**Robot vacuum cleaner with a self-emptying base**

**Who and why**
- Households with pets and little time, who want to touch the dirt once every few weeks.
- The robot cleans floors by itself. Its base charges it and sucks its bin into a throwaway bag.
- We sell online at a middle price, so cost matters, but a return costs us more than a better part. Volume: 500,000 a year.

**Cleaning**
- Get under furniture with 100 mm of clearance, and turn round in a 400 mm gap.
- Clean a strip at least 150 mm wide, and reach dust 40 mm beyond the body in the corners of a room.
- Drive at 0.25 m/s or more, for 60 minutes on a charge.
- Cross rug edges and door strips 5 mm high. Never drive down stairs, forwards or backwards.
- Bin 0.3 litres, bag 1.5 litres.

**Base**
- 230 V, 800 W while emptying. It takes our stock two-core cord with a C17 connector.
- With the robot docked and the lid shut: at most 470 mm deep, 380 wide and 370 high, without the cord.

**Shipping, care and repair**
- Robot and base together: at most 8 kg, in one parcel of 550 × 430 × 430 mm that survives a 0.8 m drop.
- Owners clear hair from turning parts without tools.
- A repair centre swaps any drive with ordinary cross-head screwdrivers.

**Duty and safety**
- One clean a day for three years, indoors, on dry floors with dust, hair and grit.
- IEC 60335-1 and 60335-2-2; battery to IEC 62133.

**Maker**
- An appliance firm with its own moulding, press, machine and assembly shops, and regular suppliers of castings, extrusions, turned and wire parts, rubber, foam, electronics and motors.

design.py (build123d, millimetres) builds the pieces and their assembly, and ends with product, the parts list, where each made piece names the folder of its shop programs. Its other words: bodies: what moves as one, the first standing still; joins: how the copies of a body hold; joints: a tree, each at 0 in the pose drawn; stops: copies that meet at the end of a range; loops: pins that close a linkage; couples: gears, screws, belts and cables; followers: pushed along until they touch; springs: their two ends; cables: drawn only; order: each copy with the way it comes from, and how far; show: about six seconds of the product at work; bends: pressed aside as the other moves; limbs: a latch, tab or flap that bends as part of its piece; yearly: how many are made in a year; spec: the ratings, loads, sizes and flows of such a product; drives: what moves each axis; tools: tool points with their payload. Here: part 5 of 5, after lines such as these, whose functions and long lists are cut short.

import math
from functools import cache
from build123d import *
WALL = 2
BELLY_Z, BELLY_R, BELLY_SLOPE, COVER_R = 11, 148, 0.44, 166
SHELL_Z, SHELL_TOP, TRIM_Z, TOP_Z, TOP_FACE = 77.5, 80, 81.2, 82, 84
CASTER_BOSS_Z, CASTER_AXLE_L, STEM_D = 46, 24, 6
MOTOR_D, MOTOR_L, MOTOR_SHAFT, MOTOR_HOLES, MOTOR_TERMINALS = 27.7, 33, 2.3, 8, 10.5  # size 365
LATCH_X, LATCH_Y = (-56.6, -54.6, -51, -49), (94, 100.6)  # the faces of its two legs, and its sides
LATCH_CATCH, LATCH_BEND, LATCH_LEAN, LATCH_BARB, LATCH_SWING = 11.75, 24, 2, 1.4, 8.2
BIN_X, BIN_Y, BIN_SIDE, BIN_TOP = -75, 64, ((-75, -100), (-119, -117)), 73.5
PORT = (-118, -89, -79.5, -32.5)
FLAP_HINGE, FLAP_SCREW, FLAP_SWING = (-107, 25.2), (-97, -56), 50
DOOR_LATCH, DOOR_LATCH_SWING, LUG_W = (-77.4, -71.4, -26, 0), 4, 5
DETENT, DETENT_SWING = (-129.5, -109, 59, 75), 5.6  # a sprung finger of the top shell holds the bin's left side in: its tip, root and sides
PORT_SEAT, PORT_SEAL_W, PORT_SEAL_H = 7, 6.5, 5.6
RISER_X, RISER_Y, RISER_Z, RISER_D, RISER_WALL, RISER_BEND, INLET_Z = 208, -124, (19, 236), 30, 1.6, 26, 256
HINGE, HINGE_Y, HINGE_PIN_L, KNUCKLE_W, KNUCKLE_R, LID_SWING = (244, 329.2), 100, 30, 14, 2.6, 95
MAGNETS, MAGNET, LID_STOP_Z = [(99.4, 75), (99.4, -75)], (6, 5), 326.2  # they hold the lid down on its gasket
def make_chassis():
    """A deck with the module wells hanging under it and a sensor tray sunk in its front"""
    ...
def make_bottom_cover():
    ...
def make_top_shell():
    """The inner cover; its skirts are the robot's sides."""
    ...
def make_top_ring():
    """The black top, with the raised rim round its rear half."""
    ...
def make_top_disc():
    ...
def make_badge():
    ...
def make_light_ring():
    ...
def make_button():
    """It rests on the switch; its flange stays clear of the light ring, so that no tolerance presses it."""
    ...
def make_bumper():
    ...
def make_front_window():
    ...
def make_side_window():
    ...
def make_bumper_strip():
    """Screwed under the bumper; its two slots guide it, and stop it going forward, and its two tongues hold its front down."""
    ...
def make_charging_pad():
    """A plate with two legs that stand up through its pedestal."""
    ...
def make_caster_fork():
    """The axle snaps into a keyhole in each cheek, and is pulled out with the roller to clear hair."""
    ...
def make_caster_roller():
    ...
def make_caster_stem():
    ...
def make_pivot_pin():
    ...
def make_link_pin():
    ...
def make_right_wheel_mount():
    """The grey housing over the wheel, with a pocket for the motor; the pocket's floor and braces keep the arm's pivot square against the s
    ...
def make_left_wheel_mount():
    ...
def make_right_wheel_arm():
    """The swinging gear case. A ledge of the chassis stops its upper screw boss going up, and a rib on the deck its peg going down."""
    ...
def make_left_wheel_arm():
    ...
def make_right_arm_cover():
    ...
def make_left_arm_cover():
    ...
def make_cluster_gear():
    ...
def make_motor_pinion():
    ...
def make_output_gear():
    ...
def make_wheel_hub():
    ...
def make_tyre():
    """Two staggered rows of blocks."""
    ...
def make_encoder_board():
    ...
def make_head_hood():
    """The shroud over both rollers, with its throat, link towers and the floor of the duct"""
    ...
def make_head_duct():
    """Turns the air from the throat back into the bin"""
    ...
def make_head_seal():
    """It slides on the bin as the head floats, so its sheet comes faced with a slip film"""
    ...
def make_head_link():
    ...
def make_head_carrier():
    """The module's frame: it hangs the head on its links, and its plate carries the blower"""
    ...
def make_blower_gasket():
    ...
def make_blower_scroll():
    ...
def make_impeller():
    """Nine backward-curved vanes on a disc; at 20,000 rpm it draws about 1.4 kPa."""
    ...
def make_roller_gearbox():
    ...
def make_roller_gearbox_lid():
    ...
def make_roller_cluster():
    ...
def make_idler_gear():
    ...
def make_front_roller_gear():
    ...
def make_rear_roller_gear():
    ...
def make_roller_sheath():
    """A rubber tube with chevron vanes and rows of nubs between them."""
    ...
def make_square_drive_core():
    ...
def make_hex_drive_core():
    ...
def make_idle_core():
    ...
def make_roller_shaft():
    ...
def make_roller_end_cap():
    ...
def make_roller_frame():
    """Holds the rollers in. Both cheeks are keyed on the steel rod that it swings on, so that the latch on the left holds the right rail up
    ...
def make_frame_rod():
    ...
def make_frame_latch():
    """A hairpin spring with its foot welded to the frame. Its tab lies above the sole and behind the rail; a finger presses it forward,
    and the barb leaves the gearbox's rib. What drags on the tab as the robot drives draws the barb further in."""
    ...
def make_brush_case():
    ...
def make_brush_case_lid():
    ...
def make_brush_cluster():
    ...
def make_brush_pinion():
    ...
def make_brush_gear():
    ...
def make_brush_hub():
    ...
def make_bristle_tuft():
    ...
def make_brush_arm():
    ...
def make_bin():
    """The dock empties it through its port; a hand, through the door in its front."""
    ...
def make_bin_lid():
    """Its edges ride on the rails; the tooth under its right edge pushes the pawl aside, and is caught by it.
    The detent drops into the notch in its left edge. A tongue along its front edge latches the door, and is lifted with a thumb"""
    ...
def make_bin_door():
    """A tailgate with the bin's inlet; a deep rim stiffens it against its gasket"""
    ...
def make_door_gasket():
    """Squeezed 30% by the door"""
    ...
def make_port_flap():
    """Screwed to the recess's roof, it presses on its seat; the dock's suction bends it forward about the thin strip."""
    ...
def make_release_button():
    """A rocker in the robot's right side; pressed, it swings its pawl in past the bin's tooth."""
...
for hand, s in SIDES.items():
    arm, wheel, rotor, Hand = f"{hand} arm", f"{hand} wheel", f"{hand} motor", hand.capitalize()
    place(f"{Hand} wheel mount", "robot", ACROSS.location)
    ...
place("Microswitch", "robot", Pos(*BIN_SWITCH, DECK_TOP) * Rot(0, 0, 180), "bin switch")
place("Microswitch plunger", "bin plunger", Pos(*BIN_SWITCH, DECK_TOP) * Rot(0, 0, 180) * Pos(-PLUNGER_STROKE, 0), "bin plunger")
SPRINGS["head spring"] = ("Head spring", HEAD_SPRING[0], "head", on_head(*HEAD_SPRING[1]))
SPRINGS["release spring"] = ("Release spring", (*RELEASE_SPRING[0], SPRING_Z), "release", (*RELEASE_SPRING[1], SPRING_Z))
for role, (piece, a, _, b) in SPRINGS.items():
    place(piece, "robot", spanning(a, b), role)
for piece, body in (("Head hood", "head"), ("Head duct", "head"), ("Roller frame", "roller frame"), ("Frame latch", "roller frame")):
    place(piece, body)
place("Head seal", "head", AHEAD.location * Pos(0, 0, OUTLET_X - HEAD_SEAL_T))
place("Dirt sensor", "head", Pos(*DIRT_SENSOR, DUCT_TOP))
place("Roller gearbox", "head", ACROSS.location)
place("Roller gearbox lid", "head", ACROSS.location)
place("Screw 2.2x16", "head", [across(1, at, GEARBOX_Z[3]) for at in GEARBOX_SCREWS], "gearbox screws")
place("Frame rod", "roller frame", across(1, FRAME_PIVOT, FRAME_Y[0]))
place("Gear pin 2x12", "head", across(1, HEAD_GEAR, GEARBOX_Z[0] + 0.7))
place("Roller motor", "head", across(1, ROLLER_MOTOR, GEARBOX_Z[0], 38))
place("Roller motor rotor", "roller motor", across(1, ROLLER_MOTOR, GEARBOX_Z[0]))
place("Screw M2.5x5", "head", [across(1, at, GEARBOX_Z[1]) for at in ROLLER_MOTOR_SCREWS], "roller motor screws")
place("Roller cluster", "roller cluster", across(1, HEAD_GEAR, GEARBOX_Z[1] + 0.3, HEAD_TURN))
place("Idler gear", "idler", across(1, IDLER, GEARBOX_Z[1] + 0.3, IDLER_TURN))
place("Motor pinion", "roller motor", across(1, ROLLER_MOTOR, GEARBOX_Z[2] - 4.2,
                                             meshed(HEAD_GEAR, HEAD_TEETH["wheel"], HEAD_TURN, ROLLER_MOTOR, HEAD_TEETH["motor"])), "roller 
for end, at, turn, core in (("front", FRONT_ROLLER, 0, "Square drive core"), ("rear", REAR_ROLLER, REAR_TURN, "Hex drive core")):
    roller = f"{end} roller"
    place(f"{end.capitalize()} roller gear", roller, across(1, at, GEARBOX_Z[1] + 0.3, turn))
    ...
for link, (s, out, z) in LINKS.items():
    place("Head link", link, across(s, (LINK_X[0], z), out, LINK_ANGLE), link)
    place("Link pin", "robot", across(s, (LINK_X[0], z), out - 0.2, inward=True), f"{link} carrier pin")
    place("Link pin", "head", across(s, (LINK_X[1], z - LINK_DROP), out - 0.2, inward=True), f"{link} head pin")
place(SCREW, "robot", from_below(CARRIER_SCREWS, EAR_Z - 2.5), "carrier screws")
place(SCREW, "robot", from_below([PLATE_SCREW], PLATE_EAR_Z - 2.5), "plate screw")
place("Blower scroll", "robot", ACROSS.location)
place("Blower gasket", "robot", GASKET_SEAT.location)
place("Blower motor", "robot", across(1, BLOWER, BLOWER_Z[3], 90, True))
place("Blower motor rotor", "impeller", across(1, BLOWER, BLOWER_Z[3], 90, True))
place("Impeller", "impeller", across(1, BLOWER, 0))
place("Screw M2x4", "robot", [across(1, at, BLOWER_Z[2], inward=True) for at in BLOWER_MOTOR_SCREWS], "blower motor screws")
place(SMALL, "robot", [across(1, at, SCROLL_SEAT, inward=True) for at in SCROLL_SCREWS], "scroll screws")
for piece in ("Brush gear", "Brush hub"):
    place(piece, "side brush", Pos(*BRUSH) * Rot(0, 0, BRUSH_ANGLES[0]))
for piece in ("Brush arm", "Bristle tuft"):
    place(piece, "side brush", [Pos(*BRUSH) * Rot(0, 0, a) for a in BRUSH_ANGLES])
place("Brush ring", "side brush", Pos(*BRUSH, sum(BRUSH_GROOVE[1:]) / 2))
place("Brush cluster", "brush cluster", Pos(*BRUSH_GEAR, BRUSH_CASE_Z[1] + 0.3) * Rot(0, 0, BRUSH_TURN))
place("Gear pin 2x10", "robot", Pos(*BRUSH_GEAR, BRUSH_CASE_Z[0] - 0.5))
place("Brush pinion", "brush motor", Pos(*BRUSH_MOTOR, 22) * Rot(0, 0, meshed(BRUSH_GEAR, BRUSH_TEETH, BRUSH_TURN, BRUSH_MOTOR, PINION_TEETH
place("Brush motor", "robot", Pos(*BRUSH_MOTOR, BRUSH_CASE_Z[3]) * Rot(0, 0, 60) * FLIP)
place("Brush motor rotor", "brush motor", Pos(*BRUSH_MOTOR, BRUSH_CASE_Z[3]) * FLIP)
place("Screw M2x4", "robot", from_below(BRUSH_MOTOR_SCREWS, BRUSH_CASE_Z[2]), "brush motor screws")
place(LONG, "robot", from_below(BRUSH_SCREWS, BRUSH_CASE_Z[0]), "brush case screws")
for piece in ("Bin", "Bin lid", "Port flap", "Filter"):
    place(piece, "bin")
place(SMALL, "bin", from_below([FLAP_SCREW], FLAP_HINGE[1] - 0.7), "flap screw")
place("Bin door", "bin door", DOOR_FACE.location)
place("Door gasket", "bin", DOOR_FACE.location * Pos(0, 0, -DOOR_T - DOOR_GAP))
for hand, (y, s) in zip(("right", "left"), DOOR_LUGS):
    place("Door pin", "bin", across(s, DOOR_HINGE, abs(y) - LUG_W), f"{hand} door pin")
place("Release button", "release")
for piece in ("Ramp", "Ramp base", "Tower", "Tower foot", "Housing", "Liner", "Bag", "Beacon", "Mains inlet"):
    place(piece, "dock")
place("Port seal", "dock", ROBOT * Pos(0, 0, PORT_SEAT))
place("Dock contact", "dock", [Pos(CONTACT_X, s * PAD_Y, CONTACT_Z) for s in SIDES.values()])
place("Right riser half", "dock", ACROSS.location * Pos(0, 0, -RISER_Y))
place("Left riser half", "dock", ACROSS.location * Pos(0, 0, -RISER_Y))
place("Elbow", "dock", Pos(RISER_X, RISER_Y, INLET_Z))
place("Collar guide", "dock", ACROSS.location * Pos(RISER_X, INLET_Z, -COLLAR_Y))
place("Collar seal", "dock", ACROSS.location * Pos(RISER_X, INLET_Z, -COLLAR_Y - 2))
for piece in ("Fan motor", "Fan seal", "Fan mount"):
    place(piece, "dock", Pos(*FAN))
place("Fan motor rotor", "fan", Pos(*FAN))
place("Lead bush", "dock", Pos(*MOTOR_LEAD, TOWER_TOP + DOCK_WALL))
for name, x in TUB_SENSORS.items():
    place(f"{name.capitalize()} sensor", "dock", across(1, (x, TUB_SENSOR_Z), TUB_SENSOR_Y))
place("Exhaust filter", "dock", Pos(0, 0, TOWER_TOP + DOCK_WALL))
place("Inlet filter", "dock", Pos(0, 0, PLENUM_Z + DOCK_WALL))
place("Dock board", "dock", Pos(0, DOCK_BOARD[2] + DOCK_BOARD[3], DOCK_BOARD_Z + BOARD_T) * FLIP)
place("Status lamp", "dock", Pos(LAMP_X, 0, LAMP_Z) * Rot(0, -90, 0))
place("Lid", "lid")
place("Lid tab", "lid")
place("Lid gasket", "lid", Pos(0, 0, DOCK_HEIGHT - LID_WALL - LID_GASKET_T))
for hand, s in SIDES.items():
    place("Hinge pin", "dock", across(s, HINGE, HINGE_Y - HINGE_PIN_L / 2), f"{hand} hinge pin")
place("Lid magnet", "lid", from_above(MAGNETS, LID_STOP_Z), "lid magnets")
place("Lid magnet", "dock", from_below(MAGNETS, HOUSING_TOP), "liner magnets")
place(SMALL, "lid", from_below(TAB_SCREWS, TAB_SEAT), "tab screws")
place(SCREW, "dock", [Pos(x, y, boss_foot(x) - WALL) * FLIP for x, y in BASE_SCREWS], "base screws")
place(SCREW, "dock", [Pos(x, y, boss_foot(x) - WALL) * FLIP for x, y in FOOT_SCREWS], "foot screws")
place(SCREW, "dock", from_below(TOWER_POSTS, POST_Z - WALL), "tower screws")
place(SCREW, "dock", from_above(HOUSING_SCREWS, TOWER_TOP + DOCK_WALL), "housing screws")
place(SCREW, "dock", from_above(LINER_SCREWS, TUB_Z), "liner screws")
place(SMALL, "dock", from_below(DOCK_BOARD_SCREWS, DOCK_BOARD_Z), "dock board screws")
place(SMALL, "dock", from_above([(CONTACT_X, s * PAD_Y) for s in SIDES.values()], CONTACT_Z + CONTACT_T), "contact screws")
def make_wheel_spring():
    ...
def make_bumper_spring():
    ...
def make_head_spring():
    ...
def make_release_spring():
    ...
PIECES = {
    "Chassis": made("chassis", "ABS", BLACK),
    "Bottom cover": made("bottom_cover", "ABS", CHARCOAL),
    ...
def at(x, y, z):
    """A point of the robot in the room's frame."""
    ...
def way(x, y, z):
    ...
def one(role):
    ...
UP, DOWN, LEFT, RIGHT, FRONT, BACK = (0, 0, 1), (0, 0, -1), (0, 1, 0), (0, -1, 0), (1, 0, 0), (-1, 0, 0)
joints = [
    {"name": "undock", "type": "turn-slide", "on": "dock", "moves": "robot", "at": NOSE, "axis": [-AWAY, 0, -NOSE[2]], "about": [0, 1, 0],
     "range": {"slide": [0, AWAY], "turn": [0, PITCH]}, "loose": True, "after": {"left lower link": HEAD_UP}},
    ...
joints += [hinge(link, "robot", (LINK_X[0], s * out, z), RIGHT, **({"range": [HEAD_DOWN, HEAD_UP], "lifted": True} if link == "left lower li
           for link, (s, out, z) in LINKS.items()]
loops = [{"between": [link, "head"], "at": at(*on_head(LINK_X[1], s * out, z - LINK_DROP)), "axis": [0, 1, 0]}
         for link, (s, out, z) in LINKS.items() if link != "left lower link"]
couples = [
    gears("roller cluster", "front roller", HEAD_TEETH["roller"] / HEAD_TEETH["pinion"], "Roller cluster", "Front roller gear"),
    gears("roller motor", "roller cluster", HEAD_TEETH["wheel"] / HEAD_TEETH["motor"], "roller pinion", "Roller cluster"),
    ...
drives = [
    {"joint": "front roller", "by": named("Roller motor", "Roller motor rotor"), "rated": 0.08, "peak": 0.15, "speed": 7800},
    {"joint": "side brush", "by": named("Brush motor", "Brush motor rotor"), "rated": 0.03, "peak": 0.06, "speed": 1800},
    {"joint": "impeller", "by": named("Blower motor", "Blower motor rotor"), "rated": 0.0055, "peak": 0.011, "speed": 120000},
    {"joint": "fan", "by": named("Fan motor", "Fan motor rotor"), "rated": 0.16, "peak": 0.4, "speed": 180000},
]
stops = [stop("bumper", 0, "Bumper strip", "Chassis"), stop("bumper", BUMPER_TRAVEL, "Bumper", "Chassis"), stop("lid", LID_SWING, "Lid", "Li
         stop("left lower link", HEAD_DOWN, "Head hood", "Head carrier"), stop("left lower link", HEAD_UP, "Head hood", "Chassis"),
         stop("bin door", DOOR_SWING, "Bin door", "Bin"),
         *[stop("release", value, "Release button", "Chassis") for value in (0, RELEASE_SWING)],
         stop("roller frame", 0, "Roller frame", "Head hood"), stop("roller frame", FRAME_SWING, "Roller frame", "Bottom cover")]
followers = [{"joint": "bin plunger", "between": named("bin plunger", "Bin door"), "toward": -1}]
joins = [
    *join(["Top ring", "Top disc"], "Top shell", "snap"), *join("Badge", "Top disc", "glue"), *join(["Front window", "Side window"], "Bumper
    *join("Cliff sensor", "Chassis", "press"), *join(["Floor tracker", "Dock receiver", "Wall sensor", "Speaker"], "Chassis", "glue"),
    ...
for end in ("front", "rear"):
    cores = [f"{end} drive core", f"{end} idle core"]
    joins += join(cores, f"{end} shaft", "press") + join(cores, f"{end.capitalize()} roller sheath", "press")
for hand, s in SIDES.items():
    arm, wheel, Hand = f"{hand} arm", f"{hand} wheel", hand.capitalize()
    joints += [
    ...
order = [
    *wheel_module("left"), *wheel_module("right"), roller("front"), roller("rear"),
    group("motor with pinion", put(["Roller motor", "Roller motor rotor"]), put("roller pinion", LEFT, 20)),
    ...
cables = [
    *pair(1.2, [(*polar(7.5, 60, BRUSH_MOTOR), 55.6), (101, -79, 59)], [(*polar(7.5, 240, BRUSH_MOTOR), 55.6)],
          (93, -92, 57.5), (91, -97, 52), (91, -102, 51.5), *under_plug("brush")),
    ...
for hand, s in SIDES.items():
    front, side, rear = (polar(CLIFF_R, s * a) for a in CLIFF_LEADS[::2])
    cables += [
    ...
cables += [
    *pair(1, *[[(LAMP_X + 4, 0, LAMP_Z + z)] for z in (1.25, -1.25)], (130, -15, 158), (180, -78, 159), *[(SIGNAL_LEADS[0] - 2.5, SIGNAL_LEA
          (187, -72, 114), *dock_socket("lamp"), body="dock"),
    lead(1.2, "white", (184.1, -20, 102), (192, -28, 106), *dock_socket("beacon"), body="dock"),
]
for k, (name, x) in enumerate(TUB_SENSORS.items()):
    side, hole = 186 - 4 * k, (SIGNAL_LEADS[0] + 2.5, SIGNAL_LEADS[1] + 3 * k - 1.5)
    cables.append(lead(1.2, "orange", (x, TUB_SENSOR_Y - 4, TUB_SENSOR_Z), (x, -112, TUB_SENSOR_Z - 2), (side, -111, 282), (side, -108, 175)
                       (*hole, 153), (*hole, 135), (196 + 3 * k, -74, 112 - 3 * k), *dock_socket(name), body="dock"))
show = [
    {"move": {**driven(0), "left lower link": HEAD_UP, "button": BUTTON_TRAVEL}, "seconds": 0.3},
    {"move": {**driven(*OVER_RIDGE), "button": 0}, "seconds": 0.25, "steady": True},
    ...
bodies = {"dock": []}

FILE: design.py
for piece, rows in COPIES.items():
    for k, (_, body, _) in enumerate(rows, 1):
        bodies.setdefault(body, []).append(f"{piece}-{k}")


if __name__ == "__main__":
    assembly = Compound(children=[
        *copies("Chassis", make_chassis()),  # Chassis
        *copies("Bottom cover", make_bottom_cover()),  # Bottom cover
        *copies("Top shell", make_top_shell()),  # Top shell
        *copies("Top ring", make_top_ring()),  # Top ring
        *copies("Top disc", make_top_disc()),  # Top disc
        *copies("Badge", make_badge()),  # Badge
        *copies("Light ring", make_light_ring()),  # Light ring
        *copies("Button", make_button()),  # Button
        *copies("Bumper", make_bumper()),  # Bumper
        *copies("Bumper strip", make_bumper_strip()),  # Bumper strip
        *copies("Front window", make_front_window()),  # Front window
        *copies("Side window", make_side_window()),  # Side window
        *copies("Charging pad", make_charging_pad()),  # Charging pad
        *copies("Caster fork", make_caster_fork()),  # Caster fork
        *copies("Caster roller", make_caster_roller()),  # Caster roller
        *copies("Caster stem", make_caster_stem()),  # Caster stem
        *copies("Left wheel mount", make_left_wheel_mount()),  # Left wheel mount
        *copies("Right wheel mount", make_right_wheel_mount()),  # Right wheel mount
        *copies("Left wheel arm", make_left_wheel_arm()),  # Left wheel arm
        *copies("Right wheel arm", make_right_wheel_arm()),  # Right wheel arm
        *copies("Left arm cover", make_left_arm_cover()),  # Left arm cover
        *copies("Right arm cover", make_right_arm_cover()),  # Right arm cover
        *copies("Pivot pin", make_pivot_pin()),  # Pivot pin
        *copies("Motor pinion", make_motor_pinion()),  # Motor pinion
        *copies("Cluster gear", make_cluster_gear()),  # Cluster gear
        *copies("Output gear", make_output_gear()),  # Output gear
        *copies("Wheel hub", make_wheel_hub()),  # Wheel hub
        *copies("Tyre", make_tyre()),  # Tyre
        *copies("Wheel spring", make_wheel_spring()),  # Wheel spring
        *copies("Bumper spring", make_bumper_spring()),  # Bumper spring
        *copies("Head spring", make_head_spring()),  # Head spring
        *copies("Release spring", make_release_spring()),  # Release spring
        *copies("Head carrier", make_head_carrier()),  # Head carrier
        *copies("Head hood", make_head_hood()),  # Head hood
        *copies("Head duct", make_head_duct()),  # Head duct
        *copies("Head seal", make_head_seal()),  # Head seal
        *copies("Head link", make_head_link()),  # Head link
        *copies("Link pin", make_link_pin()),  # Link pin
        *copies("Roller gearbox", make_roller_gearbox()),  # Roller gearbox
        *copies("Roller gearbox lid", make_roller_gearbox_lid()),  # Roller gearbox lid
        *copies("Roller cluster", make_roller_cluster()),  # Roller cluster
        *copies("Idler gear", make_idler_gear()),  # Idler gear
        *copies("Front roller gear", make_front_roller_gear()),  # Front roller gear
        *copies("Rear roller gear", make_rear_roller_gear()),  # Rear roller gear
        *copies("Front roller sheath", make_roller_sheath()),  # Front roller sheath
        *copies("Rear roller sheath", make_roller_sheath()),  # Rear roller sheath
        *copies("Square drive core", make_square_drive_core()),  # Square drive core
        *copies("Hex drive core", make_hex_drive_core()),  # Hex drive core
        *copies("Idle core", make_idle_core()),  # Idle core
        *copies("Roller shaft", make_roller_shaft()),  # Roller shaft
        *copies("Roller end cap", make_roller_end_cap()),  # Roller end cap
        *copies("Roller frame", make_roller_frame()),  # Roller frame
        *copies("Frame rod", make_frame_rod()),  # Frame rod
        *copies("Frame latch", make_frame_latch()),  # Frame latch
        *copies("Blower scroll", make_blower_scroll()),  # Blower scroll
        *copies("Impeller", make_impeller()),  # Impeller
        *copies("Blower gasket", make_blower_gasket()),  # Blower gasket
        *copies("Brush case", make_brush_case()),  # Brush case
        *copies("Brush case lid", make_brush_case_lid()),  # Brush case lid
        *copies("Brush cluster", make_brush_cluster()),  # Brush cluster
        *copies("Brush pinion", make_brush_pinion()),  # Brush pinion
        *copies("Brush gear", make_brush_gear()),  # Brush gear
        *copies("Brush hub", make_brush_hub()),  # Brush hub
        *copies("Brush arm", make_brush_arm()),  # Brush arm
        *copies("Bin", make_bin()),  # Bin
        *copies("Bin lid", make_bin_lid()),  # Bin lid
        *copies("Bin door", make_bin_door()),  # Bin door
        *copies("Door gasket", make_door_gasket()),  # Door gasket
        *copies("Port flap", make_port_flap()),  # Port flap
        *copies("Release button", make_release_button()),  # Release button
        *copies("Main board", make_main_board()),  # Main board
        *copies("Button board", make_button_board()),  # Button board
        *copies("Encoder board", make_encoder_board()),  # Encoder board
        *copies("Ramp", make_ramp()),  # Ramp
        *copies("Ramp base", make_ramp_base()),  # Ramp base
        *copies("Port seal", make_port_seal()),  # Port seal
        *copies("Dock contact", make_dock_contact()),  # Dock contact
        *copies("Tower", make_tower()),  # Tower
        *copies("Tower foot", make_tower_foot()),  # Tower foot
        *copies("Right riser half", make_right_riser_half()),  # Right riser half
        *copies("Left riser half", make_left_riser_half()),  # Left riser half
        *copies("Elbow", make_elbow()),  # Elbow
        *copies("Housing", make_housing()),  # Housing
        *copies("Liner", make_liner()),  # Liner
        *copies("Collar guide", make_collar_guide()),  # Collar guide
        *copies("Collar seal", make_collar_seal()),  # Collar seal
        *copies("Lid", make_lid()),  # Lid
        *copies("Lid tab", make_lid_tab()),  # Lid tab
        *copies("Lid gasket", make_lid_gasket()),  # Lid gasket
        *copies("Fan seal", make_fan_seal()),  # Fan seal
        *copies("Fan mount", make_fan_mount()),  # Fan mount
        *copies("Exhaust filter", make_exhaust_filter()),  # Exhaust filter
        *copies("Inlet filter", make_inlet_filter()),  # Inlet filter
        *copies("Dock board", make_dock_board()),  # Dock board
        *copies("Wheel motor", motor_can(MOTOR_D, MOTOR_L, 10, MOTOR_SHAFT, MOTOR_HOLES, 2.5, MOTOR_TERMINALS)),  # Wheel motor
        *copies("Wheel motor rotor", motor_rotor(MOTOR_D, MOTOR_L, MOTOR_SHAFT, 15, 6)),  # Wheel motor rotor
        *copies("Roller motor", motor_can(MOTOR_D, MOTOR_L, 10, MOTOR_SHAFT, MOTOR_HOLES, 2.5, MOTOR_TERMINALS)),  # Roller motor
        *copies("Roller motor rotor", motor_rotor(MOTOR_D, MOTOR_L, MOTOR_SHAFT, 10)),  # Roller motor rotor
        *copies("Blower motor", motor_can(28, 20, 8, 2, MOTOR_HOLES, 2, 10.5)),  # Blower motor
        *copies("Blower motor rotor", motor_rotor(28, 20, 2, 11)),  # Blower motor rotor
        *copies("Brush motor", motor_can(21, 25, 6.2, 2, 6.5, 2, 7.5)),  # Brush motor
        *copies("Brush motor rotor", motor_rotor(21, 25, 2, 6)),  # Brush motor rotor
        *copies("Fan motor", make_fan_motor()),  # Fan motor
        *copies("Fan motor rotor", make_fan_rotor()),  # Fan motor rotor
        *copies("Bush", make_bush()),  # Bush
        *copies("Encoder magnet", make_encoder_magnet()),  # Encoder magnet
        *copies("Microswitch", make_microswitch()),  # Microswitch
        *copies("Microswitch plunger", make_switch_plunger()),  # Microswitch plunger
        *copies("Tact switch", make_tact_switch()),  # Tact switch
        *copies("Tact switch stem", make_tact_stem()),  # Tact switch stem
        *copies("Module plug", make_module_plug()),  # Module plug
        *copies("Module socket", make_module_socket()),  # Module socket
        *copies("Cliff sensor", make_cliff_sensor()),  # Cliff sensor
        *copies("Floor tracker", make_floor_tracker()),  # Floor tracker
        *copies("Camera", make_camera()),  # Camera
        *copies("Dock receiver", make_infrared_sensor()),  # Dock receiver
        *copies("Wall sensor", make_infrared_sensor()),  # Wall sensor
        *copies("Speaker", make_speaker()),  # Speaker
        *copies("Dirt sensor", make_dirt_sensor()),  # Dirt sensor
        *copies("Battery", make_battery()),  # Battery
        *copies("Battery connector", make_battery_connector()),  # Battery connector
        *copies("Vision processor", make_processor()),  # Vision processor
        *copies("Filter", make_filter()),  # Filter
        *copies("Bristle tuft", make_bristle_tuft()),  # Bristle tuft
        *copies("Bag", make_bag()),  # Bag
        *copies("Beacon", make_beacon()),  # Beacon
        *copies("Mains inlet", make_mains_inlet()),  # Mains inlet
        *copies("Status lamp", make_lamp()),  # Status lamp
        *copies("Bag sensor", make_tub_sensor()),  # Bag sensor
        *copies("Suction sensor", make_tub_sensor()),  # Suction sensor
        *copies("Lead bush", make_lead_bush()),  # Lead bush
        *copies("Stem ring", o_ring(4.7, 1)),  # Stem ring
        *copies("Brush ring", o_ring(2.5, 1)),  # Brush ring
        *copies("Caster axle", dowel(3, CASTER_AXLE_L, 0.3)),  # Caster axle

        *copies("Door pin", grooved_pin(2 * LUG_W, LUG_W, 2 * LUG_W)),  # Door pin
        *copies("Hinge pin", grooved_pin(HINGE_PIN_L, HINGE_PIN_L / 3, 2 * HINGE_PIN_L / 3)),  # Hinge pin
        *copies("Lid magnet", dowel(*MAGNET, 0.15)),  # Lid magnet
        *copies("Gear pin 2x10", dowel(2, 10)),  # Gear pin 2x10
        *copies("Gear pin 2x12", dowel(2, 12)),  # Gear pin 2x12
        *copies("Gear pin 2x16", dowel(2, 16)),  # Gear pin 2x16
        *copies("Gear pin 2x20", dowel(2, 20)),  # Gear pin 2x20
        *copies("Screw 2.9x9.5", tapping(2.9, 9.5)),  # Screw 2.9x9.5
        *copies("Screw 2.9x19", tapping(2.9, 19)),  # Screw 2.9x19
        *copies("Screw 2.2x6.5", tapping(2.2, 6.5)),  # Screw 2.2x6.5
        *copies("Screw 2.2x16", tapping(2.2, 16)),  # Screw 2.2x16
        *copies("Screw M2.5x5", screw(2.5, 5, 5, 2.1)),  # Screw M2.5x5
        *copies("Screw M2x4", screw(2, 4, 4, 1.6)),  # Screw M2x4
    ])

product = {
    "name": "Robot vacuum with self-emptying dock",
    "yearly": 500000,
    "pieces": PIECES,
    "bodies": bodies,
    "joins": joins,
    "joints": joints,
    "stops": stops,
    "loops": loops,
    "couples": couples,
    "followers": followers,
    "drives": drives,
    "limbs": [{"name": "flap", "of": "Port flap-1", "box": [[PORT[0] - 8, PORT[2], BELLY_Z], [FLAP_HINGE[0] - 0.2, PORT[3], FLAP_HINGE[1] + 2]],
               "at": at(FLAP_HINGE[0] - 0.2, FLAP_SCREW[1], FLAP_HINGE[1] - 1.3), "axis": [0, -1, 0], "range": [0, FLAP_SWING]},
              {"name": "latch", "of": "Frame latch-1", "box": [[LATCH_X[0] - 2, LATCH_Y[0] - 1, 0], [LATCH_X[1] + LATCH_LEAN, LATCH_Y[1] + 1, LATCH_BEND]],
               "at": at(*on_head(LATCH_X[1] + 0.5, sum(LATCH_Y) / 2, LATCH_BEND)), "axis": [0, -1, 0], "range": [0, LATCH_SWING]},
              {"name": "door latch", "of": "Bin lid-1", "box": [[DOOR_LATCH[0] - 0.5, DOOR_LATCH[2] - 0.5, BIN_TOP - 2], [DOOR_LATCH[1] + 1, DOOR_LATCH[3], BIN_TOP + 3]],
               "at": at(sum(DOOR_LATCH[:2]) / 2, DOOR_LATCH[3], BIN_TOP + WALL / 2), "axis": way(*BACK), "range": [0, DOOR_LATCH_SWING]},
              {"name": "detent", "of": "Top shell-1", "box": [[DETENT[0] - 0.5, DETENT[2] - 0.5, BIN_TOP], [DETENT[1], DETENT[3] + 0.5, SHELL_TOP + 0.5]],
               "at": at(DETENT[1], sum(DETENT[2:]) / 2, SHELL_TOP), "axis": way(*LEFT), "range": [0, DETENT_SWING]}],
    "springs": [{"copy": one(role), "from": ["robot", at(*a)], "to": [body, at(*b)]} for role, (_, a, body, b) in SPRINGS.items()],
    "bends": [[contact, other] for contact, pad in zip(named("Dock contact"), named("Charging pad")) for other in (pad, "Bottom cover-1")]
             + [named("Head seal", "Bin door")]
             + [[tuft, other] for tuft in named("Bristle tuft") for other in named("right tyre", "right hub", "Right wheel arm", "Port seal", "Ramp")],
    "cables": cables,
    "order": order,
    "show": show,
    "tools": [{"on": "Bin-1", "at": at(-115, -15, 30), "payload_kg": 0.15}],
    "spec": {"size": [423, 339, 333], "grams": 3200 + 3950, "volts": 230, "watts": 800,
             "flows": [{"of": "air", "in": at(*on_head(-20, -13, 28)), "out": at(-100, 0, 45)},  # from between the rollers into the bin
                       {"of": "air", "in": at(-104, -56, PORT_SEAT - 3), "out": [RISER_X, COLLAR_Y - 2, INLET_Z]}]},  # from the port into the bag
}
